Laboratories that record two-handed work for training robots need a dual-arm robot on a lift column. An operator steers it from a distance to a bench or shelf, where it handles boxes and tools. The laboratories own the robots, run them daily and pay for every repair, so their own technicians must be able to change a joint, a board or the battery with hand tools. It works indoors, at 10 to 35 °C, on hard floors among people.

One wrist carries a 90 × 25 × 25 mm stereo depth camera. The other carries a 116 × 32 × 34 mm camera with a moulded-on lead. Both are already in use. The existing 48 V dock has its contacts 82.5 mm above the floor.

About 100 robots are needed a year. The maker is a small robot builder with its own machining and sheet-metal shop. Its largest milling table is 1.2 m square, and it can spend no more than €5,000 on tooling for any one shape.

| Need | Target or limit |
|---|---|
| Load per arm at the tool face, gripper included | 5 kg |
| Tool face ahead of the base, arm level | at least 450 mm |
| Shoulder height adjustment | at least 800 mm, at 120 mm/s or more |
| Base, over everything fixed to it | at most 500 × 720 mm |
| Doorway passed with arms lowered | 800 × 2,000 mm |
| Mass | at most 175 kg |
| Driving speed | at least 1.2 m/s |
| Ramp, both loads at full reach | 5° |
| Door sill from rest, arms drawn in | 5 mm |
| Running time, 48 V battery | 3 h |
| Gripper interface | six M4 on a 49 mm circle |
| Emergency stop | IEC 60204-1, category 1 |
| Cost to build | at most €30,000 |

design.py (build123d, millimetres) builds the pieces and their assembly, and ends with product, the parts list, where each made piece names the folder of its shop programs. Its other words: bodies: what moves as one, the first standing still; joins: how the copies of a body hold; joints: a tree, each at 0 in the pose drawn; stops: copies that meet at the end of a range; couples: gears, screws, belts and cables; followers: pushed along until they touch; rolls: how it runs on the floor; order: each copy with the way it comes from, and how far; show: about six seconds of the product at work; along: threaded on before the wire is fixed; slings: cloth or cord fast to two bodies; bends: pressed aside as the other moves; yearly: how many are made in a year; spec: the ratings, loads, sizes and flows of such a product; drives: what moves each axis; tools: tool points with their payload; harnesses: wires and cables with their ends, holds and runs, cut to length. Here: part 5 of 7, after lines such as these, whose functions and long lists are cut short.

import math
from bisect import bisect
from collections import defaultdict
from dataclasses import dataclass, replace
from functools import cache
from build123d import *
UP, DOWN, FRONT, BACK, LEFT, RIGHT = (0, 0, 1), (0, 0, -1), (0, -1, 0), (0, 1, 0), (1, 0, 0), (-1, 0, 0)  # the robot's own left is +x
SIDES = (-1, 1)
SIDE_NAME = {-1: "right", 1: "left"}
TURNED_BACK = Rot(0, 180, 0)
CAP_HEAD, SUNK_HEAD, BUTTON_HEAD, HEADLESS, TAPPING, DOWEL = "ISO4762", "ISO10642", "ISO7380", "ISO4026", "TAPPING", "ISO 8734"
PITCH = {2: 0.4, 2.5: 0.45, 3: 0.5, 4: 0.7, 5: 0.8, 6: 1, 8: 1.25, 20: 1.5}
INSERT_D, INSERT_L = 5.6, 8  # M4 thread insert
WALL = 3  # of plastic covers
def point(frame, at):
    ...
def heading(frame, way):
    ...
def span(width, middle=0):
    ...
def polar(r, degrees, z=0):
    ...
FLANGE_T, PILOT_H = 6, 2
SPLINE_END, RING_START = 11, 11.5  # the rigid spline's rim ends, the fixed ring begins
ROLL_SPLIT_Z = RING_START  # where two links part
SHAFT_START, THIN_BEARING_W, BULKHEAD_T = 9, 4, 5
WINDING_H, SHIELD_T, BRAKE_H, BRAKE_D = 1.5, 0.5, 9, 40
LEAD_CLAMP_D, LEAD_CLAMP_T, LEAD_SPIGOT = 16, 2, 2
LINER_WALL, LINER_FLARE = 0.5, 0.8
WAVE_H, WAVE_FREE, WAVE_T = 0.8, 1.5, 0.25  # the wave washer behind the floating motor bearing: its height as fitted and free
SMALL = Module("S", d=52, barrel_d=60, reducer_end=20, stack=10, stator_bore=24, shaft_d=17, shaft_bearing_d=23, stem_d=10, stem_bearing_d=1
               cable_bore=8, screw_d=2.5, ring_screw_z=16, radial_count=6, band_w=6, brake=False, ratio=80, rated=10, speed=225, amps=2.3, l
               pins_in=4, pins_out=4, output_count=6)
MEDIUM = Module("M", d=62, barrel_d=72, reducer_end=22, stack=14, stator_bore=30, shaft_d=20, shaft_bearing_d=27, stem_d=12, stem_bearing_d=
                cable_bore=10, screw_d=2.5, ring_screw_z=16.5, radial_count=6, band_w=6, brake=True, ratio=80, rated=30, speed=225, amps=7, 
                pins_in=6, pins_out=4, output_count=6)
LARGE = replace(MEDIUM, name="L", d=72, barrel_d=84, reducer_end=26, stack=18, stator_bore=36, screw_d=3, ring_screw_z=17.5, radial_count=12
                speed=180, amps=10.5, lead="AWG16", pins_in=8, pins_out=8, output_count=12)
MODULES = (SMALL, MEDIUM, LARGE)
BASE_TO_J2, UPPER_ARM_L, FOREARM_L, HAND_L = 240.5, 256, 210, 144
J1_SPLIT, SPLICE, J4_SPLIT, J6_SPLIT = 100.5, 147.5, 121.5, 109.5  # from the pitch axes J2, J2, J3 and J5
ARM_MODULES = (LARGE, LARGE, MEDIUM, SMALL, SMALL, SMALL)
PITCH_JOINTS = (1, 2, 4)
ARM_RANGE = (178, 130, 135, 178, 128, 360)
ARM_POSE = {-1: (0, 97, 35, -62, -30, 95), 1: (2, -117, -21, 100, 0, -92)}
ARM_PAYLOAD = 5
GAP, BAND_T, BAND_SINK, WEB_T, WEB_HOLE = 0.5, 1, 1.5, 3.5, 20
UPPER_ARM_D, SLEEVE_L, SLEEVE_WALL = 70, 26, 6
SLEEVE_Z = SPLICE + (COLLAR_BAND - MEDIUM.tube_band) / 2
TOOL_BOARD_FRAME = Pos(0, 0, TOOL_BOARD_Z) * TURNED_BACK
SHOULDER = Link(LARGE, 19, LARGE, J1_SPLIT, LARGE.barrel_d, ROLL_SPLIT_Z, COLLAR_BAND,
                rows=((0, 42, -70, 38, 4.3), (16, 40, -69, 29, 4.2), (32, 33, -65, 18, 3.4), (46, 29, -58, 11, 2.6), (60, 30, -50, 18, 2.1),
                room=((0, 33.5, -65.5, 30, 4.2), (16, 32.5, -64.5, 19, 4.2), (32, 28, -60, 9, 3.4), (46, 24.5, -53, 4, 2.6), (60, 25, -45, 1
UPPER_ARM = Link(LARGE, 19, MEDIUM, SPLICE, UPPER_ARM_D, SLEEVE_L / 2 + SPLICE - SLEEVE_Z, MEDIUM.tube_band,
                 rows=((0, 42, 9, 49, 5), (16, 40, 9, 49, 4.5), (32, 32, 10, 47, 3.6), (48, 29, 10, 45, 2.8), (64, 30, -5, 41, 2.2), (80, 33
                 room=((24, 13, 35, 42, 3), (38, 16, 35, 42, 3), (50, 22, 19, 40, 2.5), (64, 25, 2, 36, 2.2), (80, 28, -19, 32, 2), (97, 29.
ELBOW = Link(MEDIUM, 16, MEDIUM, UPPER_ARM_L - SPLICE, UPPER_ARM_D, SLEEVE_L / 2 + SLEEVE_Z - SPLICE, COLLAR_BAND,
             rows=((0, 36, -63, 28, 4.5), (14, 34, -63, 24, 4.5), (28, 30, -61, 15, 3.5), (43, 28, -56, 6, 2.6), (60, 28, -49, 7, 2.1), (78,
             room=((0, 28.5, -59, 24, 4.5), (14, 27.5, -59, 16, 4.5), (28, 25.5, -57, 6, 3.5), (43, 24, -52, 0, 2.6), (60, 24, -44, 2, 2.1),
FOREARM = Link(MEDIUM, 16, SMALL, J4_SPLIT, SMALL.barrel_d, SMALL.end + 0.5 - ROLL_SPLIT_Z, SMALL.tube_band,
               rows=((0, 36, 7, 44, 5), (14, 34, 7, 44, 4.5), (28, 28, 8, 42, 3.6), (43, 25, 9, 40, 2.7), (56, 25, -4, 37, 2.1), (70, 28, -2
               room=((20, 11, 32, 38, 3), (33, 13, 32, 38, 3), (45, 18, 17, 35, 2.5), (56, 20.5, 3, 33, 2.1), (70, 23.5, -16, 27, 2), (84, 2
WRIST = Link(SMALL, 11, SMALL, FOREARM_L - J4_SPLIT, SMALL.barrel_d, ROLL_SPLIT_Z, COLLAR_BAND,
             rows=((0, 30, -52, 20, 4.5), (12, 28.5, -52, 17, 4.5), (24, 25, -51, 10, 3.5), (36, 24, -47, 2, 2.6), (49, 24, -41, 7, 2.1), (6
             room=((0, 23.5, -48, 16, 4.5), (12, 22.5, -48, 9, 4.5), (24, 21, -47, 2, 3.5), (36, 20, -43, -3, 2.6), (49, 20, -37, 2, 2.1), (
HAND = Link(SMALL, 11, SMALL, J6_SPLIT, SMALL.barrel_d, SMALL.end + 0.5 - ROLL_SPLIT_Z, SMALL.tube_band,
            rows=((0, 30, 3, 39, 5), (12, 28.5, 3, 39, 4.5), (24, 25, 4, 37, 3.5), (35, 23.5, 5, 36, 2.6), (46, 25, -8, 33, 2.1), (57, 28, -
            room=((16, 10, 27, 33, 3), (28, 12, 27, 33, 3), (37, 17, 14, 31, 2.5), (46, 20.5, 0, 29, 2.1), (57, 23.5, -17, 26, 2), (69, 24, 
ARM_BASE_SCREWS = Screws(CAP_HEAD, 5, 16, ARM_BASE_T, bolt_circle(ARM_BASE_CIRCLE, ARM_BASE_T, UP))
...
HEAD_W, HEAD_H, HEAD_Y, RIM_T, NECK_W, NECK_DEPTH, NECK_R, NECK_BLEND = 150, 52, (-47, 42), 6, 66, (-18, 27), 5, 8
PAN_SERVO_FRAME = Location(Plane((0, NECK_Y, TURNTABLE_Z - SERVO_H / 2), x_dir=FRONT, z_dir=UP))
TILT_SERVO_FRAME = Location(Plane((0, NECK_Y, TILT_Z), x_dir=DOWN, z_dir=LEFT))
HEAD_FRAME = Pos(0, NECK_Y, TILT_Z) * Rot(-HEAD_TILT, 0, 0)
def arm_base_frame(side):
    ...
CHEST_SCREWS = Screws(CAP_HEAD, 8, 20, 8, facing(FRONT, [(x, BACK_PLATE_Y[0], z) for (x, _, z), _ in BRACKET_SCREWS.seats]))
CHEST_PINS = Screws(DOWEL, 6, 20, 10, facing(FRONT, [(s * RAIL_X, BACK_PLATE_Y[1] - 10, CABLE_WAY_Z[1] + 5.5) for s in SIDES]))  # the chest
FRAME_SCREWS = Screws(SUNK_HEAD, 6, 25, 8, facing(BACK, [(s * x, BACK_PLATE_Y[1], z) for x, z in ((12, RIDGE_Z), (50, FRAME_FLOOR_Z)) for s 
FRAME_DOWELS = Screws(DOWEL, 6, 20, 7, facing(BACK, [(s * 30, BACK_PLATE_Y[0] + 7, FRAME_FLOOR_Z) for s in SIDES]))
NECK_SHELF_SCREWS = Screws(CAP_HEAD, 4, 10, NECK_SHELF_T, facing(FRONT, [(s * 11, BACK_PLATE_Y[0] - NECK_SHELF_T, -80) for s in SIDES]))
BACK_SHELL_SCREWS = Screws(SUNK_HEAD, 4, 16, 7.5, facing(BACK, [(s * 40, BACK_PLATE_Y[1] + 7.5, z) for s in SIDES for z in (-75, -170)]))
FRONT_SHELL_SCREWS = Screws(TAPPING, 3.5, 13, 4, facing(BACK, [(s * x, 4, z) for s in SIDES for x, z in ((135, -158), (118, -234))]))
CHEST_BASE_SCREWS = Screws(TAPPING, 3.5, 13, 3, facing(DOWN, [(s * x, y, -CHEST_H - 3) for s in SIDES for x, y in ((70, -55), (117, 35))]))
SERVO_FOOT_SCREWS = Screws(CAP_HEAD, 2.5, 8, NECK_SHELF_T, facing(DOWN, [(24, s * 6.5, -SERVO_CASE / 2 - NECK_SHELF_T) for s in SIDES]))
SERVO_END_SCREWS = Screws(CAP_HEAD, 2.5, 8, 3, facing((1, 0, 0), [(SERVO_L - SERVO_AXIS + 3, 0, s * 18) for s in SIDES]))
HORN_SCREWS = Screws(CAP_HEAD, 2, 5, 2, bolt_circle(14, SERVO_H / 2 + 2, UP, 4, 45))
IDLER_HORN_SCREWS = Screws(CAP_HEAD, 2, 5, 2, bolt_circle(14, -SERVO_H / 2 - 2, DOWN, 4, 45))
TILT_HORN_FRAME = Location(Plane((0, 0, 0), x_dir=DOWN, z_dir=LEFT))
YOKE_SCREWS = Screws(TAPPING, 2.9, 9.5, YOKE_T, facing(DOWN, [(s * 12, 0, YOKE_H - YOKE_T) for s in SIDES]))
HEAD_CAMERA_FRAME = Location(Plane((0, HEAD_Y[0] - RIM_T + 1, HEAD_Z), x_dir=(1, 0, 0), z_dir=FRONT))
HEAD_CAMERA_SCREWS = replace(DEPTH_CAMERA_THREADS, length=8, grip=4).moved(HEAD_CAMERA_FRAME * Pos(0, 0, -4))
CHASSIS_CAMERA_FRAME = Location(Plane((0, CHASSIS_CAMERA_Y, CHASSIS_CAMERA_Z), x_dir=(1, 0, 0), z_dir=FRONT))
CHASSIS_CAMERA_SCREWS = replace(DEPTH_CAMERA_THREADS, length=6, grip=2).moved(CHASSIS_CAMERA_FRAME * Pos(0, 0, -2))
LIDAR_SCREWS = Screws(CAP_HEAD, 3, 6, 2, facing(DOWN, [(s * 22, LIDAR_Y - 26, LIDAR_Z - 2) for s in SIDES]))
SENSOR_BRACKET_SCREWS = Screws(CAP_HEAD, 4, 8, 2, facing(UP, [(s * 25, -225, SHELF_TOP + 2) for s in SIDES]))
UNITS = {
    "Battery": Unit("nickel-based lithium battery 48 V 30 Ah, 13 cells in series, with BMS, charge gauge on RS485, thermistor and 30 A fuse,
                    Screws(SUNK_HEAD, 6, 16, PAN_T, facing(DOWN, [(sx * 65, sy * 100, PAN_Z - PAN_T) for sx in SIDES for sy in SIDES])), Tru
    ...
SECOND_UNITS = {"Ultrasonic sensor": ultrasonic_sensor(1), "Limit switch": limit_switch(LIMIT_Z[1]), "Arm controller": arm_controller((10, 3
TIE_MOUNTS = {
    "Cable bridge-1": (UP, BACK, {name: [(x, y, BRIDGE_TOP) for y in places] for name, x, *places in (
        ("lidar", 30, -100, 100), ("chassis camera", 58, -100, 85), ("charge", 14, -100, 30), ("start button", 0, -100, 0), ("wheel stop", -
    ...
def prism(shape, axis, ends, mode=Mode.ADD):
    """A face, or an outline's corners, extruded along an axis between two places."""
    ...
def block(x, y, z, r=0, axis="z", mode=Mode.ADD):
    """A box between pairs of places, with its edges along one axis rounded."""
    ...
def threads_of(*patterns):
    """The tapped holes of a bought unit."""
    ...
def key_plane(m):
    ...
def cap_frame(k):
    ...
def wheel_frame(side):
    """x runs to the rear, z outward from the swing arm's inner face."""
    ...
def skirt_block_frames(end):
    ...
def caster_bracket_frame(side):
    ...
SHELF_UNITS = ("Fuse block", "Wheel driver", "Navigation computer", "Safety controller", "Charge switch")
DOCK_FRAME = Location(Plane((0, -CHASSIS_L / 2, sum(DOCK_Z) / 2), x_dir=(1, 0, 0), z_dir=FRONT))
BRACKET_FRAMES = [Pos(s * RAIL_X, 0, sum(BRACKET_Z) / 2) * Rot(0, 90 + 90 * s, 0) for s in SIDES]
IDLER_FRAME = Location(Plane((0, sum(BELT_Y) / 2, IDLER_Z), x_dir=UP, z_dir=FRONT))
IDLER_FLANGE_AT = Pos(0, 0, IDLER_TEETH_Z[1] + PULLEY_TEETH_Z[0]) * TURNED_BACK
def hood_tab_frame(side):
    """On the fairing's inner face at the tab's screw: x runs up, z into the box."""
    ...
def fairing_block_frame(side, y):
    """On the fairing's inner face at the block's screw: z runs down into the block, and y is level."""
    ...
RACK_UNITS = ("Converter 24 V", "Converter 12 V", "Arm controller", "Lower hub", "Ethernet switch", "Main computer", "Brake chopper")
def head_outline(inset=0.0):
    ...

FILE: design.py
def make_head_face():
    y = (HEAD_Y[0] - RIM_T, HEAD_Y[0] - RIM_T + WALL)
    with BuildPart() as face:
        prism(head_outline(2.7), "y", y)
        block(span(DEPTH_CAMERA[0] + 0.6), y, span(DEPTH_CAMERA[1] + 0.6, HEAD_Z), 11, "y", Mode.SUBTRACT)
    return face.part


# ================================================================ list of pieces
WHITE, BLACK, RED, FRAME_GREY = "#eceae4 paint", "#1e1f1f paint", "#c0281e paint", "dark grey paint"
THIN_BEARINGS = {6700: (10, 15, 4), 6701: (12, 18, 4), 6703: (17, 23, 4), 6704: (20, 27, 4)}
BANDS = {SMALL.barrel_d: SMALL.band_w, UPPER_ARM_D: MEDIUM.band_w, MEDIUM.barrel_d: MEDIUM.band_w, LARGE.barrel_d: LARGE.band_w}
MADE = {
    "Chassis pan": ("mild steel S235", FRAME_GREY),
    "Chassis cheek": ("mild steel S235", FRAME_GREY),
    "Bumper plate": ("structural steel S355", FRAME_GREY),
    "Caster bracket": ("mild steel S235", "zinc steel"),
    "Counterweight": ("mild steel S235", FRAME_GREY),
    "Cable bridge": ("mild steel S235", FRAME_GREY),
    "Battery plate": ("mild steel S235", FRAME_GREY),
    "Deck post": ("free-cutting steel 11SMnPb30", "blackened steel"),
    "Deck": ("mild steel S235", FRAME_GREY),
    "Swing arm": ("aluminium 6061-T6", "anodised aluminium"),
    "Pivot pin": ("stainless steel 303", "stainless steel"),
    "Front skirt": ("ABS", WHITE),
    "Rear skirt": ("ABS", WHITE),
    "Skirt block": ("PA12", "white plastic"),
    "Wheel arch": ("PA12", WHITE),
    "Corner trim": ("PA12", "white plastic"),
    "Dock recess": ("PA12", BLACK),
    "Grip recess": ("PA12", "grey paint"),
    "Chassis lid": ("steel DC01", WHITE),
    "Sensor bracket": ("steel DC01", FRAME_GREY),
    "Front deck cover": ("ABS", WHITE),
    "Rear deck cover": ("ABS", WHITE),
    "Tray": ("ABS", "#c0281e plastic"),
    "Column foot": ("mild steel S235", "zinc steel"),
    "Spine": ("aluminium 6063-T6", BLACK),
    "Casing": ("aluminium 6063-T6", WHITE),
    "Front cover": ("aluminium 6063-T6", WHITE),
    "Top plate": ("mild steel S235", "zinc steel"),
    "Column cap": ("PA12", WHITE),
    "Carriage": ("mild steel S235", "zinc steel"),
    "Carriage bracket": ("mild steel S235", BLACK),
    "Belt clamp": ("mild steel S235", "zinc steel"),
    "Pulley flange": ("mild steel S235", "zinc steel"),
    "Belt jaw": ("aluminium 6061-T6", "anodised aluminium"),
    "Drive pulley": ("aluminium 6061-T6", "anodised aluminium"),
    "Idler": ("aluminium 6061-T6", "anodised aluminium"),
    "Idler axle": ("stainless steel 303", "stainless steel"),
    "Idler spacer": ("stainless steel 303", "stainless steel"),
    "Tensioner": ("mild steel S235", "zinc steel"),
    "Lift sleeve": ("aluminium 6061-T6", "anodised aluminium"),
    "Lift bracket": ("mild steel S235", "zinc steel"),
    "Chain guide": ("mild steel S235", "zinc steel"),
    "Fixed chain clamp": ("PA12", "white plastic"),
    "Moving chain clamp": ("PA12", "white plastic"),
    "Moving clamp saddle": ("PA12", "white plastic"),
    "Moving clamp cap": ("PA12", "white plastic"),
    "Front fairing": ("ABS", WHITE),
    "Rear fairing": ("ABS", WHITE),
    "Box hood": ("ABS", WHITE),
    "Rack": ("galvanised steel DX51D", "zinc steel"),
    "Fan bracket": ("galvanised steel DX51D", "zinc steel"),
    "Hood tab": ("PA12", "white plastic"),
    "Fairing block": ("PA12", "white plastic"),
    "Stop board": ("FR4", "green"),
    "Tool board": ("FR4", "green"),
    "Chest front": ("PA12", WHITE),
    "Chest back": ("PA12", WHITE),
    "Chest base": ("PA12", BLACK),
    "Shoulder trim": ("PA12", RED),
    "Chest frame": ("aluminium 6063-T6", "anodised aluminium"),
    "Chest plate": ("mild steel S235", "zinc steel"),
    "Neck shelf": ("aluminium 5052-H32", "anodised aluminium"),
    "Turntable": ("PA12", WHITE),
    "Head yoke": ("aluminium 5052-H32", BLACK),
    "Head shell": ("PA12", WHITE),
    "Head rim": ("PA12", "#6e1f2c paint"),
    "Head face": ("acrylic", "black plastic"),
    "Arm base": ("aluminium 6061-T6", "anodised aluminium"),
    "Shoulder": ("aluminium A356", WHITE),
    "Upper arm": ("aluminium A356", WHITE),
    "Elbow": ("aluminium A356", WHITE),
    "Forearm": ("aluminium A356", WHITE),
    "Wrist": ("aluminium A356", WHITE),
    "Hand": ("aluminium A356", WHITE),
    "Splice sleeve": ("aluminium 6061-T6", "anodised aluminium"),
    "Tool flange": ("aluminium 6061-T6", WHITE),
    "Camera plate": ("aluminium 5052-H32", BLACK),
    "Camera adapter": ("aluminium 6061-T6", WHITE),
    "Camera hood": ("PA12", "#b9b8b2 paint"),
    "Added camera plate": ("aluminium 5052-H32", BLACK),
    "Lead clamp small": ("PA12", "white plastic"),
    "Lead clamp large": ("PA12", "white plastic"),
    "Slip ring stay": ("PA12", "white plastic"),
    "Rotor spacer small": ("aluminium 6061-T6", "aluminium"),
    "Rotor spacer large": ("aluminium 6061-T6", "aluminium"),
    **{f"Joint cap {m.name}": ("PA12", BLACK) for m in MODULES},
    **{f"Output flange {m.name}": ("aluminium 6061-T6", "anodised aluminium") for m in MODULES},
    **{f"Front housing {m.name}": ("aluminium 6061-T6", "anodised aluminium") for m in MODULES},
    **{f"Rear housing {m.name}": ("aluminium 6061-T6", "anodised aluminium") for m in MODULES},
    **{f"Module cover {m.name}": ("aluminium 6061-T6", "anodised aluminium") for m in MODULES},
    **{f"Motor shaft {m.name}": ("aluminium 7075-T6", "anodised aluminium") for m in MODULES},
    **{f"Shield {m.name}": ("electrical steel M400-50A", "steel") for m in MODULES},
    **{f"Driver board {m.name}": ("FR4", "green") for m in MODULES},
}
PIECES = {name: {"folder": name.lower().replace(" ", "_"), "material": material, "finish": finish} for name, (material, finish) in MADE.items()}


def buy(piece, bought, grams, finish, material="steel", threads=()):
    PIECES[piece] = {"bought": bought, "grams": grams, "finish": finish, "material": material, **({"threads": threads} if threads else {})}


def buy_module_parts(m, gear_grams, motor_grams, motor_rating):
    reducer = f"strain wave reducer {m.d:g} mm, {m.ratio}:1, with crossed-roller bearing"
    motor = f"frameless motor {m.stator_d:g} x {m.stack:g}, 24 V {motor_rating}"
    buy(f"Flexspline {m.name}", reducer, gear_grams[0], "steel", threads=threads_of(m.reducer_screws, m.radial_screws(m.ring_screw_z, m.barrel_d)))
    buy(f"Rigid spline {m.name}", reducer, gear_grams[1], "steel", threads=threads_of(m.spline_screws))
    buy(f"Wave generator {m.name}", reducer, gear_grams[2], "steel")
    buy(f"Stator {m.name}", motor, motor_grams[0], "copper")
    buy(f"Rotor {m.name}", motor, motor_grams[1], "steel")
    buy(f"Stem liner {m.name}", f"nylon sleeving {m.cable_bore:g} x {LINER_WALL:g}, cut to length and flared", round(m.cable_bore * m.mouth / 650, 1), "white plastic", "PA12")
    PIECES[f"O-ring {m.name}"] = {"bought": f"ORING {m.stator_d:g}x1", "material": "rubber NBR"}


buy_module_parts(SMALL, (62, 46, 30), (52, 15), "55 W, 0.18 N m")
buy_module_parts(MEDIUM, (96, 63, 64), (115, 40), "165 W, 0.52 N m")
buy_module_parts(LARGE, (152, 90, 140), (215, 90), "250 W, 0.8 N m")
for number, (bore, outside, width) in THIN_BEARINGS.items():
    for race in ("inner", "outer"):
        buy(f"Bearing {number} {race} ring", f"ball bearing {number}-2RS, {bore} x {outside} x {width}", round(outside / (20 if race == "inner" else 8), 1), "steel")
for race in ("inner", "outer"):
    buy(f"Idler bearing {race} ring", "double-row ball bearing 3202-2RS", 33, "steel")
for fit, size in (("small", SMALL), ("large", LARGE)):
    buy(f"Shaft seal {fit}", f"PTFE shaft seal with NBR O-ring, {size.shaft_d} x {size.shaft_bearing_d - 2} x 2", 1, "black plastic", "PTFE")
    buy(f"Wave washer {fit}", f"wave spring washer for a {size.shaft_bearing_d} bearing, {WAVE_T} thick, {WAVE_FREE} high when free", 0.2, "blackened steel", "spring steel")
    PIECES[f"Wave washer {fit}"]["flexible"] = True
    buy(f"Encoder disc {fit}", f"multipole encoder magnet on a hub, bore {size.shaft_d}", 5, "dark grey plastic", "aluminium")
    buy(f"Encoder ring {fit}", f"absolute encoder magnet ring, bore {size.stem_d}", 3, "steel")
for size, width in BANDS.items():
    buy(f"Band {size}", f"flat silicone band {size - 2 * BAND_T} x {width} when stretched 5%", 2, "black rubber", "silicone")
for part, grams in (("Brake magnet", 48), ("Brake disc", 7)):
    buy(part, "spring-applied brake 24 V 4 W, 0.6 N m", grams, "blackened steel")
for part in ("Slip ring case", "Slip ring core"):
    buy(part, "capsule slip ring 7.9 mm, 12 ways of 1.5 A, gold contacts, one screened pair for USB 2.0", 3, "steel")
buy("Key", "parallel key DIN 6885 A 3 x 3 x 8", 0.5, "steel")
buy("Tool socket", "flanged tool socket, 6 pins, 24 V 1.5 A", 4, "steel", "brass")
buy("Depth camera", "stereo depth camera 87 x 58 degrees, USB", 66, "aluminium", "aluminium", threads_of(DEPTH_CAMERA_THREADS))
buy("Camera glass", "stereo depth camera 87 x 58 degrees, USB", 6, "#26302c plastic", "glass")
buy("Camera plug", "flat angled USB-C plug", 3, "black plastic", "PVC")
buy("Added camera", "structured-light depth camera, USB", 140, "black plastic", "aluminium", threads_of(ADDED_CAMERA_SCREWS))
buy("Servo case", "serial-bus servo 12 V, 2 N m, 240 degrees, double shaft", 56, "#3a2228 plastic", "aluminium", threads_of(SERVO_FOOT_SCREWS, SERVO_END_SCREWS))
buy("Servo horn", "serial-bus servo 12 V, 2 N m, 240 degrees, double shaft", 8, "black anodised aluminium", "aluminium", threads_of(HORN_SCREWS, IDLER_HORN_SCREWS))
buy("Hub motor stator", "hub motor 6.5 inch, 48 V 200 W, 8 N m, with encoder and spring-applied brake 8 N m", 2100, "aluminium", threads=threads_of(HUB_SCREWS))
buy("Hub motor wheel", "hub motor 6.5 inch, 48 V 200 W, 8 N m, with encoder and spring-applied brake 8 N m", 1900, "black rubber", "aluminium")
buy("Caster plate", "twin-wheel swivel castor 75 mm, 80 kg", 190, "zinc steel")
buy("Caster fork", "twin-wheel swivel castor 75 mm, 80 kg", 260, "zinc steel")
buy("Caster wheel", "twin-wheel swivel castor 75 mm, 80 kg", 200, "dark grey plastic", "PA6")
buy("Pivot bush", "wrapped PTFE-lined bush 16 x 18 x 15", 6, "bronze", "bronze")
buy("Stop sleeve", "polyurethane buffer sleeve 16 x 22 x 17, 90 Shore A", 4, "black rubber", "TPU")
DAMPER = "adjustable hydraulic feed damper M20 x 1.5, stroke 20, to 1800 N, spring return"
FINE_THREAD = {"d": DAMPER_D, "pitch": PITCH[DAMPER_D], "from": (0, 0, 0)}
buy("Damper body", DAMPER, 130, "blackened steel", threads=[{**FINE_THREAD, "male": True, "to": (0, 0, DAMPER_L)}])
buy("Damper rod", DAMPER, 18, "steel")
buy("Damper nut", "thin lock nut M20 x 1.5", 9, "blackened steel", threads=[{**FINE_THREAD, "male": False, "to": (0, 0, -DAMPER_NUT_T)}])
buy("Lidar", "2D lidar 12 V 3 W, Ethernet", 220, "#4a1c20 plastic", "aluminium", threads_of(LIDAR_SCREWS))
buy("Contact edge", "safety contact edge 16 x 8, self-adhesive", 70, "black rubber", "rubber EPDM")
PANEL_THREAD = {"d": 22, "pitch": 1, "from": (0, 0, 0), "to": (0, 0, -10)}
buy("Main switch", "latching main switch 22 mm, 60 V 30 A", 60, "#c0281e plastic", "PA6", [{**PANEL_THREAD, "male": True}])
buy("Start button", "push button 22 mm, 1 NO, 24 V", 45, "black plastic", "PA6", [{**PANEL_THREAD, "male": True}])
buy("Release button", "mushroom push button 22 mm for hand or foot, 1 NO, springs back, 24 V 3 A", 50, "yellow plastic", "PA6", [{**PANEL_THREAD, "male": True}])
buy("Tow switch", "key switch 22 mm, 1 NO, 24 V", 60, "black plastic", "PA6", [{**PANEL_THREAD, "male": True}])
buy("Charge socket", "panel socket 22 mm for the charger, 2 shrouded poles, 60 V 30 A", 30, "black plastic", "PA6", [{**PANEL_THREAD, "male": True}])
buy("Stop button", "emergency stop button 22 mm, 2 NC, 24 V 3 A", 60, "#c0281e plastic", "PA6", [{**PANEL_THREAD, "male": True}])
buy("Panel nut", "ring nut M22 x 1", 3, "black plastic", "PA6", [{**PANEL_THREAD, "male": False, "from": (0, 0, -WALL), "to": (0, 0, -WALL - 5)}])
buy("Rail", "profile rail guide size 15, 1100 long, black chrome", 1600, "blackened steel")
buy("Rail block", "profile rail ball carriage size 15", 180, "blackened steel", threads=threads_of(SLIDER_SCREWS))
buy("Buffer", "rubber buffer 20 x 40 on a steel sleeve of 14", 25, "black rubber")
buy("Belt", "open-ended toothed belt HTD 8M, 15 wide, 2880 long, steel cord", 290, "black rubber", "TPU")
buy("Energy chain", "energy chain 27 x 16, bend radius 45, with snap-open crossbars and end brackets", 170, "black plastic", "PA6")
buy("Tie mount", "self-adhesive cable tie mount 12 x 12", 0.3, "white plastic", "PA6")
buy("Cable bush", "ribbed nylon cable bush for a 25 hole", 2, "black plastic", "PA6")
buy("Pin washer", "large washer 6.4 x 18 x 1.6", 2.8, "zinc steel")
buy("Idler washer", "hardened washer 8.4 x 22 x 2", 5, "blackened steel")
buy("Thread insert", "knurled heat-set insert M4 x 8", 0.9, "brass", "brass", [{"male": False, "d": 4, "pitch": PITCH[4], "from": (0, 0, 0), "to": (0, 0, INSERT_L)}])
buy("Fan", "fan 60 x 25, 24 V 2 W, 11 l/s", 60, "black plastic", "PBT-GF30", threads_of(FAN_SCREWS))
buy("Fan seal", "self-adhesive foam gasket for a 60 fan, 12 thick when free", 1, "black rubber", "foam")
buy("Clinch nut", "self-clinching nut M3, knurled", 0.4, "zinc steel", threads=[{"male": False, "d": 3, "pitch": 0.5, "from": (0, 0, 1.4), "to": (0, 0, -1.5)}])
PIECES["Nut"] = {"bought": "ISO4032 M3"}
buy("Cover spacer", "plastic spacer 10 x 3.4 x 14", 1, "white plastic", "PS")
buy("Port panel", "feed-through panel: Ethernet, HDMI, two USB 3", 70, "black plastic", "ABS")
buy("Slot strip", "self-adhesive strip brush, 23 wide, black nylon bristles", 17, "black plastic", "PA6")
PIECES["Slot strip"]["flexible"] = PIECES["Energy chain"]["flexible"] = True
PIECES["Standoff"] = {"bought": f"STANDOFF M3x{STANDOFF_H}"}
for part, unit in UNITS.items():
    buy(part, unit.bought, unit.grams, unit.finish, "ABS" if "plastic" in unit.finish else "aluminium", threads_of(unit.screws.moved(unit.origin.inverse())) if unit.tapped else ())

# ================================================================ how it goes together
PLACES, BODIES = defaultdict(list), defaultdict(list, base=[])
JOINS, JOINTS, COUPLES, FOLLOWERS, DRIVES, STOPS, TOOLS, HARNESSES = ([] for _ in range(8))


class Bench:
    """A sub-assembly: where it stands in the robot, and its steps in order. Places and ways are given in its own frame."""

    def __init__(self, name, body, frame=Location()):
        self.name, self.body, self.frame, self.steps = name, body, frame, []

    def copy(self, piece, at=Location(), body=None):
        PLACES[piece].append(self.frame * at)
        name = f"{piece}-{len(PLACES[piece])}"
        BODIES[body or self.body].append(name)
        return name

    def step(self, copies, way=None, travel=80, **words):
        self.steps.append({"put": list(copies), **({"from": heading(self.frame, way), "travel": travel} if way else {}), **words})

    def put(self, piece, way=None, at=Location(), body=None, travel=80, **joins):
        name = self.copy(piece, at, body)
        self.step([name], way, travel)
        JOINS.extend([name, other, how] for how, other in joins.items())
        return name

    def screw(self, screws, body=None, travel=2):
        piece = f"{ {CAP_HEAD: 'Cap', SUNK_HEAD: 'Countersunk', BUTTON_HEAD: 'Button', HEADLESS: 'Set', TAPPING: 'Tapping'}[screws.kind]} screw {screws.size}"
        PIECES[piece] = {"bought": f"{screws.kind} {screws.size}", **({"finish": "blackened steel"} if screws.kind in (CAP_HEAD, SUNK_HEAD, HEADLESS) else {})}
        ways = defaultdict(list)
        for plane, (_, out) in zip(screws.planes, screws.seats):
            ways[out].append(self.copy(piece, plane.location, body))
        for out, copies in ways.items():
            self.step(copies, out, screws.length + travel)

    def dowel(self, dowels, seat, body=None):
        piece = f"Dowel {dowels.d:g}x{dowels.length:g}"
        buy(piece, f"hardened dowel pin {DOWEL}, {dowels.d:g} m6 x {dowels.length:g}", round(0.006 * dowels.d ** 2 * dowels.length, 1), "steel")
        pins = [self.copy(piece, plane.location, body) for plane in dowels.planes]
        self.step(pins, dowels.seats[0][1], dowels.length)
        JOINS.extend([pin, seat, "press"] for pin in pins)

    def unit(self, name, way, units=UNITS):
        copy = self.put(name, way, units[name].origin)
        self.screw(units[name].screws)
        return copy

    def tie_mounts(self, *hosts):
        for host in hosts:
            out, along, places = TIE_MOUNTS[host]
            mounts = {at: self.copy("Tie mount", Plane(at, x_dir=along, z_dir=out).location) for row in places.values() for at in row}
            self.step(mounts.values(), out, 8)
            JOINS.extend([mount, host, "glue"] for mount in mounts.values())
            MOUNT_AT.update(mounts)

    def bearing(self, name, way, at, inner, outer, on_shaft="press"):
        """inner and outer: the body of each ring and the copy that seats it. Only an inner ring is pressed, by a sleeve; the outer one is set with retaining compound, or floats."""
        rings = [self.copy(f"{name} {part} ring", at, body) for part, (body, _) in (("inner", inner), ("outer", outer))]
        JOINS.extend([race, seat, how] for race, (_, seat), how in zip(rings, (inner, outer), (on_shaft, "glue")) if seat)
        self.step(rings, way)

    def aside(self, name, body=None, at=Location()):
        return Bench(name, body or self.body, self.frame * at)

    def fit(self, other, way, travel=120):
        """Brings on what was built aside; the way is in the other's frame."""
        self.steps += [{"group": other.name, "steps": other.steps}, {"put": [f"@{other.name}"], "from": heading(other.frame, way), "travel": travel}]

    def joint(self, name, on, moves, at=(0, 0, 0), axis=UP, kind="hinge", **words):
        JOINTS.append({"name": name, "type": kind, "on": on, "moves": moves, "at": point(self.frame, at), "axis": heading(self.frame, axis), **words})


def coming(piece):
    """The name that the next copy of a piece will have."""
    return f"{piece}-{len(PLACES[piece]) + 1}"


MODULE_PARTS, WRIST_CAMERAS, MOUNT_AT = {}, {}, {}


def build_module(name, m, frame, fixed, moving, angle=0, dowelled=True):
    """Reducer, motor, brake, encoders and driver of one joint, between the fixed and the moving body."""
    bench, rotor, size = Bench(f"{name} module", fixed, frame), f"{name} rotor", m.name
    shaft_bearing, stem_bearing, fit = ("6704", "6701", "large") if m.brake else ("6703", "6700", "small")
    turn = Rot(0, 0, -angle)
    rear, flange = coming(f"Rear housing {size}"), coming(f"Output flange {size}")
    front = bench.put(f"Front housing {size}")
    stator = bench.put(f"Stator {size}", UP, glue=front)
    bench.put(f"Shaft seal {fit}", DOWN, Pos(0, 0, m.reducer_end - 1.4), press=front)

    spindle = bench.aside(f"{name} spindle", rotor)
    shaft = spindle.put(f"Motor shaft {size}")
    spindle.put("Key", LEFT, key_plane(m).location, travel=10, press=shaft)  # a transition fit
    magnets = spindle.put(f"Rotor {size}", UP, glue=shaft)
    spindle.put(f"Rotor spacer {fit}", UP, Pos(0, 0, m.rotor_end))
    spindle.bearing(f"Bearing {shaft_bearing}", DOWN, Pos(0, 0, m.stator_start - THIN_BEARING_W), (rotor, shaft), (fixed, front))
    spindle.bearing(f"Bearing {shaft_bearing}", UP, Pos(0, 0, m.rear_bearing), (rotor, shaft), (fixed, None))
    bench.fit(spindle, UP)

    bench.put(f"O-ring {size}", DOWN, Pos(0, 0, m.reducer_end - 0.4))
    gear = [bench.copy(f"Wave generator {size}", body=rotor), bench.copy(f"Rigid spline {size}", turn, moving), bench.copy(f"Flexspline {size}")]
    bench.step(gear, DOWN)
    JOINS.append([gear[0], shaft, "glue"])
    bench.screw(m.reducer_screws)

    back = bench.aside(f"{name} rear housing")
    back.put(f"Rear housing {size}")
    back.put(f"Shield {size}", DOWN, Pos(0, 0, m.rear_start - SHIELD_T), glue=rear)
    back.put(f"Wave washer {fit}", DOWN, Pos(0, 0, m.rear_start + THIN_BEARING_W))
    bench.fit(back, UP)
    bench.screw(m.rear_screws)

    bench.put(f"O-ring {size}", DOWN, Pos(0, 0, FLANGE_T + 0.4), moving)
    output = bench.aside(f"{name} output", moving, turn)
    output.put(f"Output flange {size}")
    if dowelled:
        output.dowel(m.output_dowels, flange)
    output.bearing(f"Bearing {stem_bearing}", UP, Pos(0, 0, SHAFT_START), (moving, flange), (rotor, shaft))
    bench.fit(output, DOWN, 100)
    bench.screw(m.spline_screws.moved(turn), moving)
    bench.bearing(f"Bearing {stem_bearing}", UP, Pos(0, 0, m.shaft_end - THIN_BEARING_W), (moving, flange), (rotor, shaft), "glue")
    brake = None
    if m.brake:
        brake, disc = bench.copy("Brake magnet", Pos(0, 0, m.chamber)), bench.copy("Brake disc", Pos(0, 0, m.chamber), rotor)
        bench.step([brake, disc], UP)
        JOINS.append([disc, shaft, "glue"])
        bench.screw(m.brake_screws)
    bench.put(f"Encoder disc {fit}", UP, Pos(0, 0, m.encoder + 0.5), rotor, glue=shaft)
    bench.put(f"Encoder ring {fit}", UP, Pos(0, 0, m.stem_end), moving, glue=flange)
    board = bench.put(f"Driver board {size}", UP, Pos(0, 0, m.board))
    bench.put(f"Module cover {size}", UP)
    bench.screw(m.cover_screws)

    bench.joint(rotor, fixed, rotor, (0, 0, m.rotor_start), DOWN)
    COUPLES.append({"follows": rotor, "drive": name, "ratio": m.ratio + 1, "between": gear[:2], "unit": True})  # one more, as the flexspline is held
    MODULE_PARTS[name] = {"size": m, "frame": frame, "output": frame * turn, "stator": stator, "rotor": magnets, "brake": brake, "board": board, "flange": flange}
    return bench


def arm_frames(side):
    """The base's frame, and that of each link after it."""
    frames = [CHEST_FRAME * arm_base_frame(side)]
    for k, (reach, angle) in enumerate(zip((BASE_TO_J2, 0, UPPER_ARM_L, FOREARM_L, 0, HAND_L), ARM_POSE[side])):
        frames.append(frames[-1] * Pos(0, 0, reach) * (Rot(0, angle, 0) if k in PITCH_JOINTS else Rot(0, 0, angle)))
    return frames


def fit_depth_camera(bench, at):
    """It goes in from its front, with its plug on; returns the plug."""
    camera = bench.aside(f"{bench.name} depth camera", at=at)
    parts = [camera.copy("Depth camera"), camera.copy("Camera glass")]
    camera.step(parts)
    plugged = camera.put("Camera plug", LEFT, travel=20, press=parts[0])
    bench.fit(camera, UP, 80)
    return plugged


LINK_NAMES = ("shoulder", "upper arm", "forearm", "wrist", "hand", "flange")

def build_arm(side):
    """The steps that build an arm on the chest's frame, from its base outward."""
    who, frames = SIDE_NAME[side], arm_frames(side)
    bodies = ["chest", *(f"{who} {link}" for link in LINK_NAMES)]
    arm = Bench(f"{who} arm", "chest", frames[0])

    def module(k, at):
        """Sets the module of joint k into the link on the bench."""
        m, name = ARM_MODULES[k], f"{who} J{k + 1}"
        Bench(name, bodies[k], arm.frame * at).joint(name, bodies[k], bodies[k + 1], (0, 0, RING_START), DOWN, range=[s * ARM_RANGE[k] - ARM_POSE[side][k] for s in SIDES])
        bench = build_module(name, m, arm.frame * at, bodies[k], bodies[k + 1], ARM_POSE[side][k], k in PITCH_JOINTS)
        parts = MODULE_PARTS[name]
        on_face = bench.frame.inverse() * parts["output"] * Pos(0, 0, -LEAD_CLAMP_T)
        if k < len(ARM_MODULES) - 1:
            bench.put(f"Stem liner {m.name}", UP, body=bodies[k + 1], glue=parts["flange"])
        else:
            parts["case"], parts["core"] = bench.copy("Slip ring case", body=bodies[k + 1]), bench.copy("Slip ring core")
            bench.step([parts["case"], parts["core"]], UP)
            JOINS.extend([[parts["case"], parts["flange"], "glue"], [parts["core"], bench.put("Slip ring stay", UP, glue=parts["board"]), "glue"]])
        parts["clamp"] = bench.put(f"Lead clamp {'large' if m.brake else 'small'}", DOWN, on_face, bodies[k + 1], glue=parts["flange"])
        arm.fit(bench, DOWN)
        DRIVES.append({"joint": name, "by": [parts["stator"], parts["rotor"]], "rated": m.rated, "peak": 1.6 * m.rated, "speed": m.speed, "brake": m.brake})

    def banded(screws, d, at=Location()):
        """Radial screws, and the band that hides them."""
        arm.screw(screws.moved(at))
        arm.step([arm.copy(f"Band {d}", at * Pos(0, 0, screws.seats[0][0][2]))], in_place="wound")

    def barrel(k, piece, link, frame):
        arm.frame, arm.body = frame * TURNED_BACK, bodies[k]
        arm.put(piece, DOWN)
        banded(link.tube_screws, link.tube_d)
        module(k, link.pitch_frame)
        banded(link.pitch.barrel_screws, link.pitch.barrel_d, link.pitch_frame)

    def ear(k, piece, link):
        arm.frame, arm.body = frames[k], bodies[k]
        arm.put(piece, BACK)
        arm.screw(link.pitch.output_screws.moved(link.pitch_frame))
        if link is UPPER_ARM:
            arm.put("Splice sleeve", UP, Pos(0, 0, SLEEVE_Z))
        else:
            module(k, Pos(0, 0, link.length + ROLL_SPLIT_Z) * TURNED_BACK * Rot(0, 0, 60))  # its sockets face the ear
        banded(link.tube_screws, link.tube_d)

    arm.dowel(ARM_BASE_DOWELS, "Chest frame-1")
    base = arm.put("Arm base", UP)
    arm.screw(ARM_BASE_SCREWS, travel=130)
    module(0, Pos(0, 0, BASE_TO_J2 - J1_SPLIT + ROLL_SPLIT_Z) * TURNED_BACK)
    arm.screw(J1_SCREWS)
    arm.put("Shoulder trim", UP, glue=base)
    barrel(1, "Shoulder", SHOULDER, frames[1])
    ear(2, "Upper arm", UPPER_ARM)
    barrel(2, "Elbow", ELBOW, frames[2] * Pos(0, 0, UPPER_ARM_L))
    ear(3, "Forearm", FOREARM)
    barrel(4, "Wrist", WRIST, frames[4])
    ear(5, "Hand", HAND)

    arm.frame, arm.body = frames[6], bodies[6]
    tool = arm.aside(f"{who} tool flange")
    flange = tool.put("Tool flange")
    socket = tool.put("Tool socket", UP, glue=flange)
    tool.put("Tool board", DOWN, TOOL_BOARD_FRAME, solder=socket)
    tool.screw(TOOL_BOARD_SCREWS.moved(TOOL_BOARD_FRAME))
    arm.fit(tool, UP)
    banded(TOOL_RING_SCREWS, SMALL.barrel_d)
    camera = arm.aside(f"{who} wrist camera")
    if side < 0:
        camera.put("Camera hood")
        WRIST_CAMERAS[side] = fit_depth_camera(camera, Pos(0, HOOD_Y))
        camera.screw(WRIST_CAMERA_SCREWS)
        camera.put("Camera plate", UP)
        camera.screw(HOOD_SCREWS)
        arm.fit(camera, UP)
        flange = arm.put("Camera adapter", UP)
        arm.screw(ADAPTER_SCREWS)
    else:
        camera.put("Added camera plate")
        WRIST_CAMERAS[side] = camera.put("Added camera", UP)
        camera.screw(ADDED_CAMERA_SCREWS)
        arm.fit(camera, UP)
        arm.screw(ADDED_PLATE_SCREWS)
    TOOLS.append({"on": flange, "at": point(frames[6], (0, 0, ADAPTER_L * (side < 0))), "payload_kg": ARM_PAYLOAD})
    for k, link in ((2, UPPER_ARM), (3, FOREARM), (5, HAND)):
        arm.frame, arm.body = frames[k], bodies[k]
        arm.put(f"Joint cap {link.pitch.name}", BACK, cap_frame(link), travel=30)
        arm.screw(link.cap_screws)
    return arm.steps


def fit_button(bench, piece, at, out):
    frame = Plane(at, z_dir=out).location
    bench.put(piece, out, frame)
    bench.put("Panel nut", tuple(-v for v in out), frame, travel=35)


def fit_caster(bench, k):
    """On the bench's body."""
    x, y = CASTERS[k - 1]
    axle = (x, y + CASTER_TRAIL, CASTER_D / 2)
    bench.step([bench.copy("Caster plate", Pos(x, y)), bench.copy("Caster fork", Pos(x, y), f"caster {k}"),
                bench.copy("Caster wheel", Plane(axle, z_dir=LEFT).location, f"caster wheel {k}")], DOWN)
    bench.screw(CASTER_SCREWS.moved(Pos(x, y)))
    bench.joint(f"caster {k}", bench.body, f"caster {k}", (x, y, SHELF_Z - 12))
    bench.joint(f"caster wheel {k}", f"caster {k}", f"caster wheel {k}", axle, LEFT)


def fit_damper(bench, side):
    """Screwed into a counterweight and locked by its nut, both with medium threadlocker; its rod follows the swing arm's tail."""
    name, nose = f"{SIDE_NAME[side]} damper", (side * WEIGHT_X, DAMPER_Y, DAMPER_NOSE)
    body, plunger = bench.copy("Damper body", Pos(nose)), bench.copy("Damper rod", Pos(nose), name)
    bench.step([body, plunger], DOWN)
    JOINS.append([body, f"Counterweight-{SIDES.index(side) + 1}", "glue"])
    bench.put("Damper nut", DOWN, Pos(nose) * Pos(0, 0, DAMPER_THREAD.grip), glue=body)
    bench.joint(name, "base", name, nose, UP, "slide", range=list(span(DAMPER_STROKE)))
    FOLLOWERS.append({"joint": name, "between": [plunger, f"Caster bracket-{SIDES.index(side) + 1}"], "toward": -1})


def build_chassis():
    chassis = Bench("chassis", "base")
    pan = chassis.put("Chassis pan")
    cheeks = {s: chassis.put("Chassis cheek", UP, Pos(s * (CHEEK_X + CHEEK_T / 2), 0), weld=pan) for s in SIDES}  # MAG fillet welds
    chassis.put("Bumper plate", DOWN, weld=pan)
    bridge = chassis.put("Cable bridge", UP)
    JOINS.extend([bridge, cheek, "weld"] for cheek in cheeks.values())
    chassis.put("Cable bush", UP, Pos(PAN_HOLE_AT), press=pan)
    for k in (1, 2):
        fit_caster(chassis, k)
    for k, (s, who) in enumerate(SIDE_NAME.items(), 3):
        body, wheel = f"{who} swing arm", f"{who} wheel"
        swing = chassis.aside(body, body, wheel_frame(s))
        arm = swing.put("Swing arm")
        swing.put("Pivot bush", UP, Pos(PIVOT_Y, 0), press=arm)
        swing.put("Pivot pin", UP, Pos(PIVOT_Y, 0), "base")
        stop = swing.aside(f"{who} stop pin", "base", Pos(STOP_Y, 0))
        sleeve = stop.put("Stop sleeve", DOWN, press=stop.put("Pivot pin"))
        swing.fit(stop, UP)
        motor = [swing.copy("Hub motor stator"), swing.copy("Hub motor wheel", body=wheel)]
        swing.step(motor, UP)
        swing.screw(HUB_SCREWS)
        chassis.fit(swing, UP)
        for plane in PIVOT_SCREWS.moved(wheel_frame(s)).planes:
            chassis.put("Pin washer", (-s, 0, 0), plane.location, travel=CHEEK_X - 20)
        chassis.screw(PIVOT_SCREWS.moved(wheel_frame(s)), travel=CHEEK_X - 40)
        swing_range = math.floor(10 * math.degrees(STOP_TRAVEL / (PIVOT_Y - STOP_Y))) / 10
        chassis.joint(body, "base", body, (s * (SWING_X + SWING_T / 2), PIVOT_Y, AXLE_Z), LEFT, range=[-swing_range, swing_range])
        STOPS.extend({"joint": body, "at": end * swing_range, "between": [arm, sleeve]} for end in SIDES)
        chassis.joint(wheel, body, wheel, (s * TRACK / 2, 0, AXLE_Z), LEFT)
        DRIVES.append({"joint": wheel, "by": motor, "rated": 8, "peak": 20, "speed": 1040, "brake": True})
        tail = chassis.aside(f"{who} rear caster", body)
        tail.put("Caster bracket", at=caster_bracket_frame(s))
        fit_caster(tail, k)
        chassis.fit(tail, BACK)
        chassis.screw(CASTER_BRACKET_SCREWS.moved(Pos(s * (SWING_X + SWING_T / 2), 0)), body)
    for x, y in POSTS:
        chassis.put("Deck post", UP, Pos(x, y))
    chassis.screw(POST_SCREWS)
    for name in SHELF_UNITS:
        chassis.unit(name, UP)
    chassis.tie_mounts(bridge)
    battery = chassis.aside("battery")
    battery.put("Battery plate")
    battery.unit("Battery", UP)
    chassis.fit(battery, DOWN, BATTERY_H + 10)
    chassis.screw(BATTERY_PLATE_SCREWS)

    sensors = chassis.aside("chassis sensors")
    sensors.put("Sensor bracket")
    sensors.put("Lidar", UP)
    sensors.screw(LIDAR_SCREWS)
    fit_depth_camera(sensors, CHASSIS_CAMERA_FRAME)
    sensors.screw(CHASSIS_CAMERA_SCREWS)
    chassis.fit(sensors, UP)
    chassis.screw(SENSOR_BRACKET_SCREWS)

    front, rear = chassis.aside("front skirt"), chassis.aside("rear skirt")
    skirts = {-1: front.put("Front skirt"), 1: rear.put("Rear skirt")}
    front.put("Dock recess", BACK, DOCK_FRAME, glue=skirts[-1])
    front.unit("Charging contacts", FRONT)
    front.put("Contact edge", FRONT, glue=skirts[-1])
    for s in SIDES:
        rear.put("Grip recess", (-s, 0, 0), Plane((s * CHASSIS_W / 2, GRIP_Y, sum(GRIP_Z) / 2), x_dir=BACK, z_dir=(s, 0, 0)).location, glue=skirts[1])
    fit_button(rear, "Main switch", MAIN_SWITCH_AT, BACK)
    for piece, at in REAR_PANEL.items():
        fit_button(rear, piece, at, BACK)
    fit_button(rear, "Start button", START_BUTTON_AT, LEFT)
    for end, bench in ((-1, front), (1, rear)):
        for frame in skirt_block_frames(end):
            foot = bench.put("Skirt block", heading(frame, RIGHT), frame, glue=skirts[end])
            bench.put("Thread insert", DOWN, frame, travel=20, press=foot)
        for s in SIDES:
            corner = Pos(s * (CHASSIS_W / 2 - CHASSIS_R), end * (CHASSIS_L / 2 - CHASSIS_R), SKIRT_TOP[end]) * Rot(0, 0, math.degrees(math.atan2(end, s)) - 45)
            bench.put("Corner trim", heading(corner, polar(1, 45)), corner, glue=skirts[end])
        chassis.fit(bench, (0, end, 0), CHASSIS_L / 2 + 40)
        for frame in skirt_block_frames(end):
            chassis.screw(BLOCK_SCREW.moved(frame))
    for s in SIDES:
        chassis.put("Wheel arch", (s, 0, 0), Pos(s * CHASSIS_W / 2, 0) * Rot(0, 0, 90 - 90 * s), glue=skirts[1])

    lid = chassis.aside("chassis lid")
    lid.put("Chassis lid")
    for units in (UNITS, SECOND_UNITS):
        lid.unit("Ultrasonic sensor", UP, units)
    chassis.fit(lid, UP)
    chassis.screw(LID_SCREWS)
    deck = chassis.aside("deck")
    deck.put("Deck")
    for s, at in zip(SIDES, WEIGHTS):
        deck.put("Counterweight", DOWN, at)
        deck.screw(WEIGHT_SCREWS.moved(at))
        fit_damper(deck, s)
    chassis.fit(deck, UP)
    chassis.screw(DECK_SCREWS)
    return chassis


def build_column():
    column = Bench("column", "base")
    spine = column.put("Spine")
    for z in CABLE_HOLE_Z:
        column.put("Cable bush", FRONT, Plane((0, SPINE_WEB[0], z), z_dir=FRONT).location, press=spine)
    for s in SIDES:
        column.put("Rail", FRONT, Pos(s * RAIL_X, 0))
        column.screw(RAIL_SCREWS.moved(Pos(s * RAIL_X, 0)))
    for place in SLIDERS:
        column.put("Rail block", UP, CARRIAGE_FRAME * place, "chest", 600)
    buffers = [column.put("Buffer", FRONT, plane.location) for plane in BUFFER_SCREWS.planes]
    column.screw(BUFFER_SCREWS)
    for units in (UNITS, SECOND_UNITS):
        column.unit("Limit switch", FRONT, units)
    column.unit("Rear camera", BACK)

    tensioner = column.aside("tensioner", at=IDLER_FRAME)
    tensioner.put("Tensioner", at=IDLER_FRAME.inverse())
    axle = tensioner.put("Idler axle", DOWN)
    tensioner.put("Idler spacer", UP)
    wheel = tensioner.aside("idler", "idler")
    idler = wheel.put("Idler")
    wheel.bearing("Idler bearing", UP, Pos(0, 0, -IDLER_BEARING[2] / 2), ("base", axle), ("idler", idler))
    wheel.put("Pulley flange", UP, IDLER_FLANGE_AT)
    wheel.screw(PULLEY_FLANGE_SCREWS.moved(IDLER_FLANGE_AT))
    tensioner.fit(wheel, UP)
    tensioner.put("Idler washer", UP, IDLER_SCREW.planes[0].location)
    tensioner.screw(IDLER_SCREW)
    column.fit(tensioner, UP)
    column.screw(TENSIONER_SCREWS)
    column.put("Column foot", DOWN)
    column.screw(SPINE_SCREWS)

    column.joint("lift", "base", "chest", (0, CARRIAGE_BACK, CHEST_Z + CLAMP_Z), UP, "slide", range=[LIFT_TOP - LIFT_STROKE - CHEST_Z, LIFT_TOP - CHEST_Z])
    column.joint("lift pulley", "base", "lift pulley", (0, LIFT_FACE_Y - RING_START, PULLEY_Z), BACK)
    column.joint("idler", "base", "idler", (0, sum(BELT_Y) / 2, IDLER_Z), BACK)
    drive = column.aside("lift drive", at=LIFT_FRAME)
    drive.put("Lift bracket", at=LIFT_FRAME.inverse())
    drive.put("Lift sleeve", DOWN)
    drive.screw(LIFT_SLEEVE_SCREWS)
    drive.fit(build_module("lift pulley", LARGE, LIFT_FRAME, "base", "lift pulley"), DOWN)
    drive.screw(LARGE.barrel_screws)
    pulley = drive.put("Drive pulley", DOWN, body="lift pulley")
    drive.screw(LARGE.output_screws, "lift pulley")
    drive.put("Pulley flange", DOWN, body="lift pulley")
    drive.screw(PULLEY_FLANGE_SCREWS, "lift pulley")
    column.fit(drive, UP)
    column.screw(LIFT_BRACKET_SCREWS)
    column.step([belt := column.copy("Belt")], in_place="wound")  # threaded round both pulleys

    column.put("Belt clamp", FRONT, CARRIAGE_FRAME, "chest")
    jaw = column.put("Belt jaw", FRONT, CARRIAGE_FRAME, "chest")
    column.screw(JAW_SCREWS.moved(CARRIAGE_FRAME), "chest")
    carriage = column.aside("carriage", "chest", CARRIAGE_FRAME)
    plate = carriage.put("Carriage")
    for frame, pin in zip(BRACKET_FRAMES, CHEST_PINS.seats):
        carriage.dowel(replace(CHEST_PINS, seats=(pin,)).moved(Pos(0, CHEST_Y)), carriage.put("Carriage bracket", FRONT, frame))
    carriage.screw(BRACKET_SCREWS)
    column.fit(carriage, FRONT)
    for screws in (*(SLIDER_SCREWS.moved(place) for place in SLIDERS), CLAMP_SCREWS):
        column.screw(screws.moved(CARRIAGE_FRAME), "chest")
    column.put("Chain guide", FRONT)
    column.screw(GUIDE_FOOT_SCREWS)
    column.tie_mounts("Spine-1", "Chain guide-1", "Lift bracket-1")
    column.put("Top plate", UP)
    for screws in (TOP_SCREWS, JACK_SCREW, GUIDE_TOP_SCREWS):
        column.screw(screws)

    parts = MODULE_PARTS["lift pulley"]
    STOPS.extend({"joint": "lift", "at": LIFT_TOP - CHEST_Z - drop, "between": [plate, buffer]} for drop, buffer in ((LIFT_STROKE, buffers[0]), (0, buffers[-1])))
    COUPLES.insert(0, {"follows": "lift pulley", "drive": "lift", "ratio": -360 / (BELT_PITCH * PULLEY_TEETH), "between": [pulley, jaw], "belt": belt})
    COUPLES.append({"follows": "idler", "drive": "lift pulley", "between": [idler, pulley], "belt": belt})
    DRIVES.append({"joint": "lift", "by": [parts["stator"], parts["rotor"]], "rated": 1200, "peak": 1900, "speed": 150, "brake": True})
    return column


def build_rack():
    rack = Bench("rack", "base")
    panel = rack.put("Rack")
    for (x, y, _), _ in STOP_BOARD_SCREWS.seats:
        rack.put("Standoff", FRONT, STOP_BOARD_FRAME * Pos(x, y, -STANDOFF_H), press=panel)
    for (x, y, _), _ in BOX_HOOD_SCREWS.seats:
        rack.put("Clinch nut", DOWN, Pos(x, y, RACK_TOP - RACK_T), travel=10, press=panel)
    for name in RACK_UNITS:
        rack.unit(name, BACK)
    rack.unit("Arm controller", BACK, SECOND_UNITS)
    rack.put("Stop board", BACK, STOP_BOARD_FRAME)
    rack.screw(STOP_BOARD_SCREWS.moved(STOP_BOARD_FRAME))
    for at, who in zip(FANS, SIDE_NAME.values()):
        fan = rack.aside(f"{who} fan", at=at)
        bracket = fan.put("Fan bracket")
        for (x, _, z), _ in FAN_BRACKET_SCREWS.seats:
            fan.put("Clinch nut", BACK, Plane((x, 2 * RACK_T, z), z_dir=FRONT).location, travel=10, press=bracket)
        fan.put("Fan", DOWN)
        fan.screw(FAN_SCREWS)
        fan.put("Fan seal", BACK, Plane((0, FAN_BACK + RACK_T, 0), x_dir=UP, z_dir=BACK).location, glue=bracket)
        rack.fit(fan, BACK)
        rack.screw(FAN_BRACKET_SCREWS.moved(at))
    rack.tie_mounts(panel, "Converter 24 V-1")
    return rack


def build_neck():
    neck = Bench("neck", "chest", CHEST_FRAME)
    neck.put("Neck shelf")
    pan = [neck.copy("Servo case", PAN_SERVO_FRAME), neck.copy("Servo horn", PAN_SERVO_FRAME, "neck")]
    neck.step(pan, UP)
    neck.screw(SERVO_FOOT_SCREWS.moved(PAN_SERVO_FRAME))
    neck.put("Turntable", UP, body="neck")
    neck.screw(HORN_SCREWS.moved(PAN_SERVO_FRAME), "neck")
    tilt = [neck.copy("Servo case", TILT_SERVO_FRAME, "neck"), neck.copy("Servo horn", HEAD_FRAME * TILT_HORN_FRAME, "head")]
    neck.step(tilt, UP)
    neck.screw(SERVO_END_SCREWS.moved(TILT_SERVO_FRAME), "neck", 75)

    head = neck.aside("head", "head", HEAD_FRAME)
    shell = head.put("Head shell")
    head.put("Head yoke", DOWN)
    head.screw(YOKE_SCREWS)
    fit_depth_camera(head, HEAD_CAMERA_FRAME)
    head.screw(HEAD_CAMERA_SCREWS)
    neck.fit(head, heading(HEAD_FRAME.inverse(), UP))
    for screws in (HORN_SCREWS, IDLER_HORN_SCREWS):
        neck.screw(screws.moved(HEAD_FRAME * TILT_HORN_FRAME), "head")
    rim = neck.put("Head rim", heading(HEAD_FRAME, FRONT), HEAD_FRAME, "head", glue=shell)  # on adhesive tape that peels off for the camera
    neck.put("Head face", heading(HEAD_FRAME, FRONT), HEAD_FRAME, "head", glue=rim)

    neck.joint("head pan", "chest", "neck", (0, NECK_Y, TURNTABLE_Z - SERVO_H / 2), UP, range=[-80, 80])
    neck.joint("head tilt", "neck", "head", (0, NECK_Y, TILT_Z), RIGHT, range=[-60 - HEAD_TILT, 60 - HEAD_TILT])
    DRIVES.extend({"joint": joint, "by": servo, "rated": 2, "peak": 2, "speed": 18} for joint, servo in (("head pan", pan), ("head tilt", tilt)))
    return neck


def build_chest():
    chest = Bench("chest", "chest", CHEST_FRAME)
    frame = chest.put("Chest frame")
    chest.dowel(FRAME_DOWELS, frame)
    plate = chest.put("Chest plate", BACK)
    chest.screw(FRAME_SCREWS)
    for pad in map(arm_base_frame, SIDES):
        chest.put("Cable bush", heading(pad, UP), pad, press=frame)
    chest.tie_mounts(frame, plate)
    chest.unit("Chest hub", FRONT)
    chest.unit("Servo adapter", FRONT)
    chest.unit("Voice module", DOWN)
    chest.fit(build_neck(), UP)
    chest.screw(NECK_SHELF_SCREWS)
    for s in SIDES:
        chest.steps += build_arm(s)
    shell = chest.put("Chest back", BACK, travel=120)
    chest.put("Cable bush", BACK, Plane(CAMERA_LEAD_HOLE, z_dir=BACK).location, travel=20, press=shell)
    chest.screw(BACK_SHELL_SCREWS)
    return chest


def fit_deck_cover(robot, end, which):
    bench = robot.aside(f"{which.lower()} cover")
    cover = bench.put(f"{which} deck cover")
    frames = [fairing_block_frame(s, FAIRING_BLOCK_Y[end > 0]) for s in SIDES]
    for frame in frames:
        foot = bench.put("Fairing block", UP, frame, glue=cover)
        bench.put("Thread insert", heading(frame, DOWN), frame * Pos(0, 0, 0.2), travel=20, press=foot)
    bench.put(f"{which} fairing", UP, glue=cover)
    for frame in frames:
        bench.screw(SHELL_SCREW.moved(frame))
    for (x, y, _), _ in DECK_COVER_SCREWS[end].seats:
        bench.put("Cover spacer", DOWN, Pos(x, y), glue=cover)
    robot.fit(bench, (0, end, 0), CHASSIS_L / 2 + 20)
    robot.screw(DECK_COVER_SCREWS[end])
    return cover

def fit_chain(robot):
    """The bundles are laid into the open chain and the clamps' bases; then the clamps are closed."""
    chain = robot.aside("energy chain")
    chain.put("Energy chain")
    chain.put("Moving chain clamp", DOWN, CARRIAGE_FRAME, "chest")
    robot.fit(chain, FRONT)
    for turn in (0, 180):
        robot.put("Fixed chain clamp", DOWN, FIXED_CLAMP_AT * Rot(0, 0, turn), travel=30)
    robot.screw(FIXED_CLAMP_SCREWS)
    for piece in ("Moving clamp saddle", "Moving clamp cap"):
        robot.put(piece, DOWN, CARRIAGE_FRAME, "chest", 20)
    robot.screw(MOVING_CLAMP_SCREWS.moved(CARRIAGE_FRAME), "chest")


def build_robot():
    robot = build_chassis()
    robot.fit(build_column(), UP)
    robot.screw(FOOT_SCREWS, travel=30)
    robot.fit(build_rack(), BACK)
    robot.screw(RACK_SCREWS)
    fit_chain(robot)
    robot.put("Front cover", FRONT)
    robot.screw(COVER_FOOT_SCREWS)
    robot.screw(COVER_TOP_SCREWS)
    robot.fit(build_chest(), FRONT)
    robot.screw(CHEST_SCREWS.moved(CHEST_FRAME), "chest", 140)

    robot.put("Chest front", FRONT, CHEST_FRAME, "chest", 120)
    robot.screw(FRONT_SHELL_SCREWS.moved(CHEST_FRAME), "chest")
    robot.put("Chest base", DOWN, CHEST_FRAME, "chest")
    robot.screw(CHEST_BASE_SCREWS.moved(CHEST_FRAME), "chest", 30)
    deck = fit_deck_cover(robot, -1, "Front")
    sleeve = robot.aside("casing")
    casing = sleeve.put("Casing")
    for s in SIDES:
        sleeve.put("Slot strip", BACK, Pos(s * (COVER_HALF + 0.2 + STRIP_W / 2), COLUMN_FRONT + WALL + STRIP_T / 2) * Rot(0, 0, 90 - 90 * s), travel=20, glue=casing)
    robot.fit(sleeve, UP)
    robot.steps[-1] = {"put": ["@casing"], "path": [(0, CASING_PLAY, 0), (0, 0, COLUMN_TOP - SEAM_Z + 20)]}  # it comes down clear of the spine's back, and is then drawn on to it
    robot.screw(CASING_SCREWS)
    robot.screw(CASING_SIDE_SCREWS)

    hood = robot.aside("box hood")
    shell = hood.put("Box hood")
    for frame in map(hood_tab_frame, SIDES):
        tab = hood.put("Hood tab", heading(frame, UP), frame, travel=20, glue=shell)
        hood.put("Thread insert", heading(frame, UP), frame * Pos(0, 0, 0.2), travel=20, press=tab)
    fit_button(hood, "Stop button", STOP_BUTTON_AT, UP)
    hood.put("Port panel", heading(PORT_FRAME, UP), PORT_FRAME)
    hood.screw(PORT_SCREWS.moved(PORT_FRAME))
    for (x, y, _), _ in PORT_SCREWS.seats:
        hood.put("Nut", heading(PORT_FRAME, DOWN), PORT_FRAME * Pos(x, y, PORT_NUT_Z), travel=10)
    robot.fit(hood, UP, COLUMN_TOP - SEAM_Z + 60)
    robot.screw(BOX_HOOD_SCREWS)
    fit_deck_cover(robot, 1, "Rear")  # last, so that the port panel's plugs are reached from below
    for frame in map(hood_tab_frame, SIDES):
        robot.screw(SHELL_SCREW.moved(frame))
    cap = robot.aside("column cap")
    cap.put("Column cap")
    cap.unit("Front camera", BACK)
    robot.fit(cap, UP)
    robot.screw(CAP_SCREWS)
    robot.put("Tray", UP, Pos(0, 0, DECK_COVER_Z + GLUE_LINE), travel=120, rests=deck)
    return robot


ROBOT = build_robot()
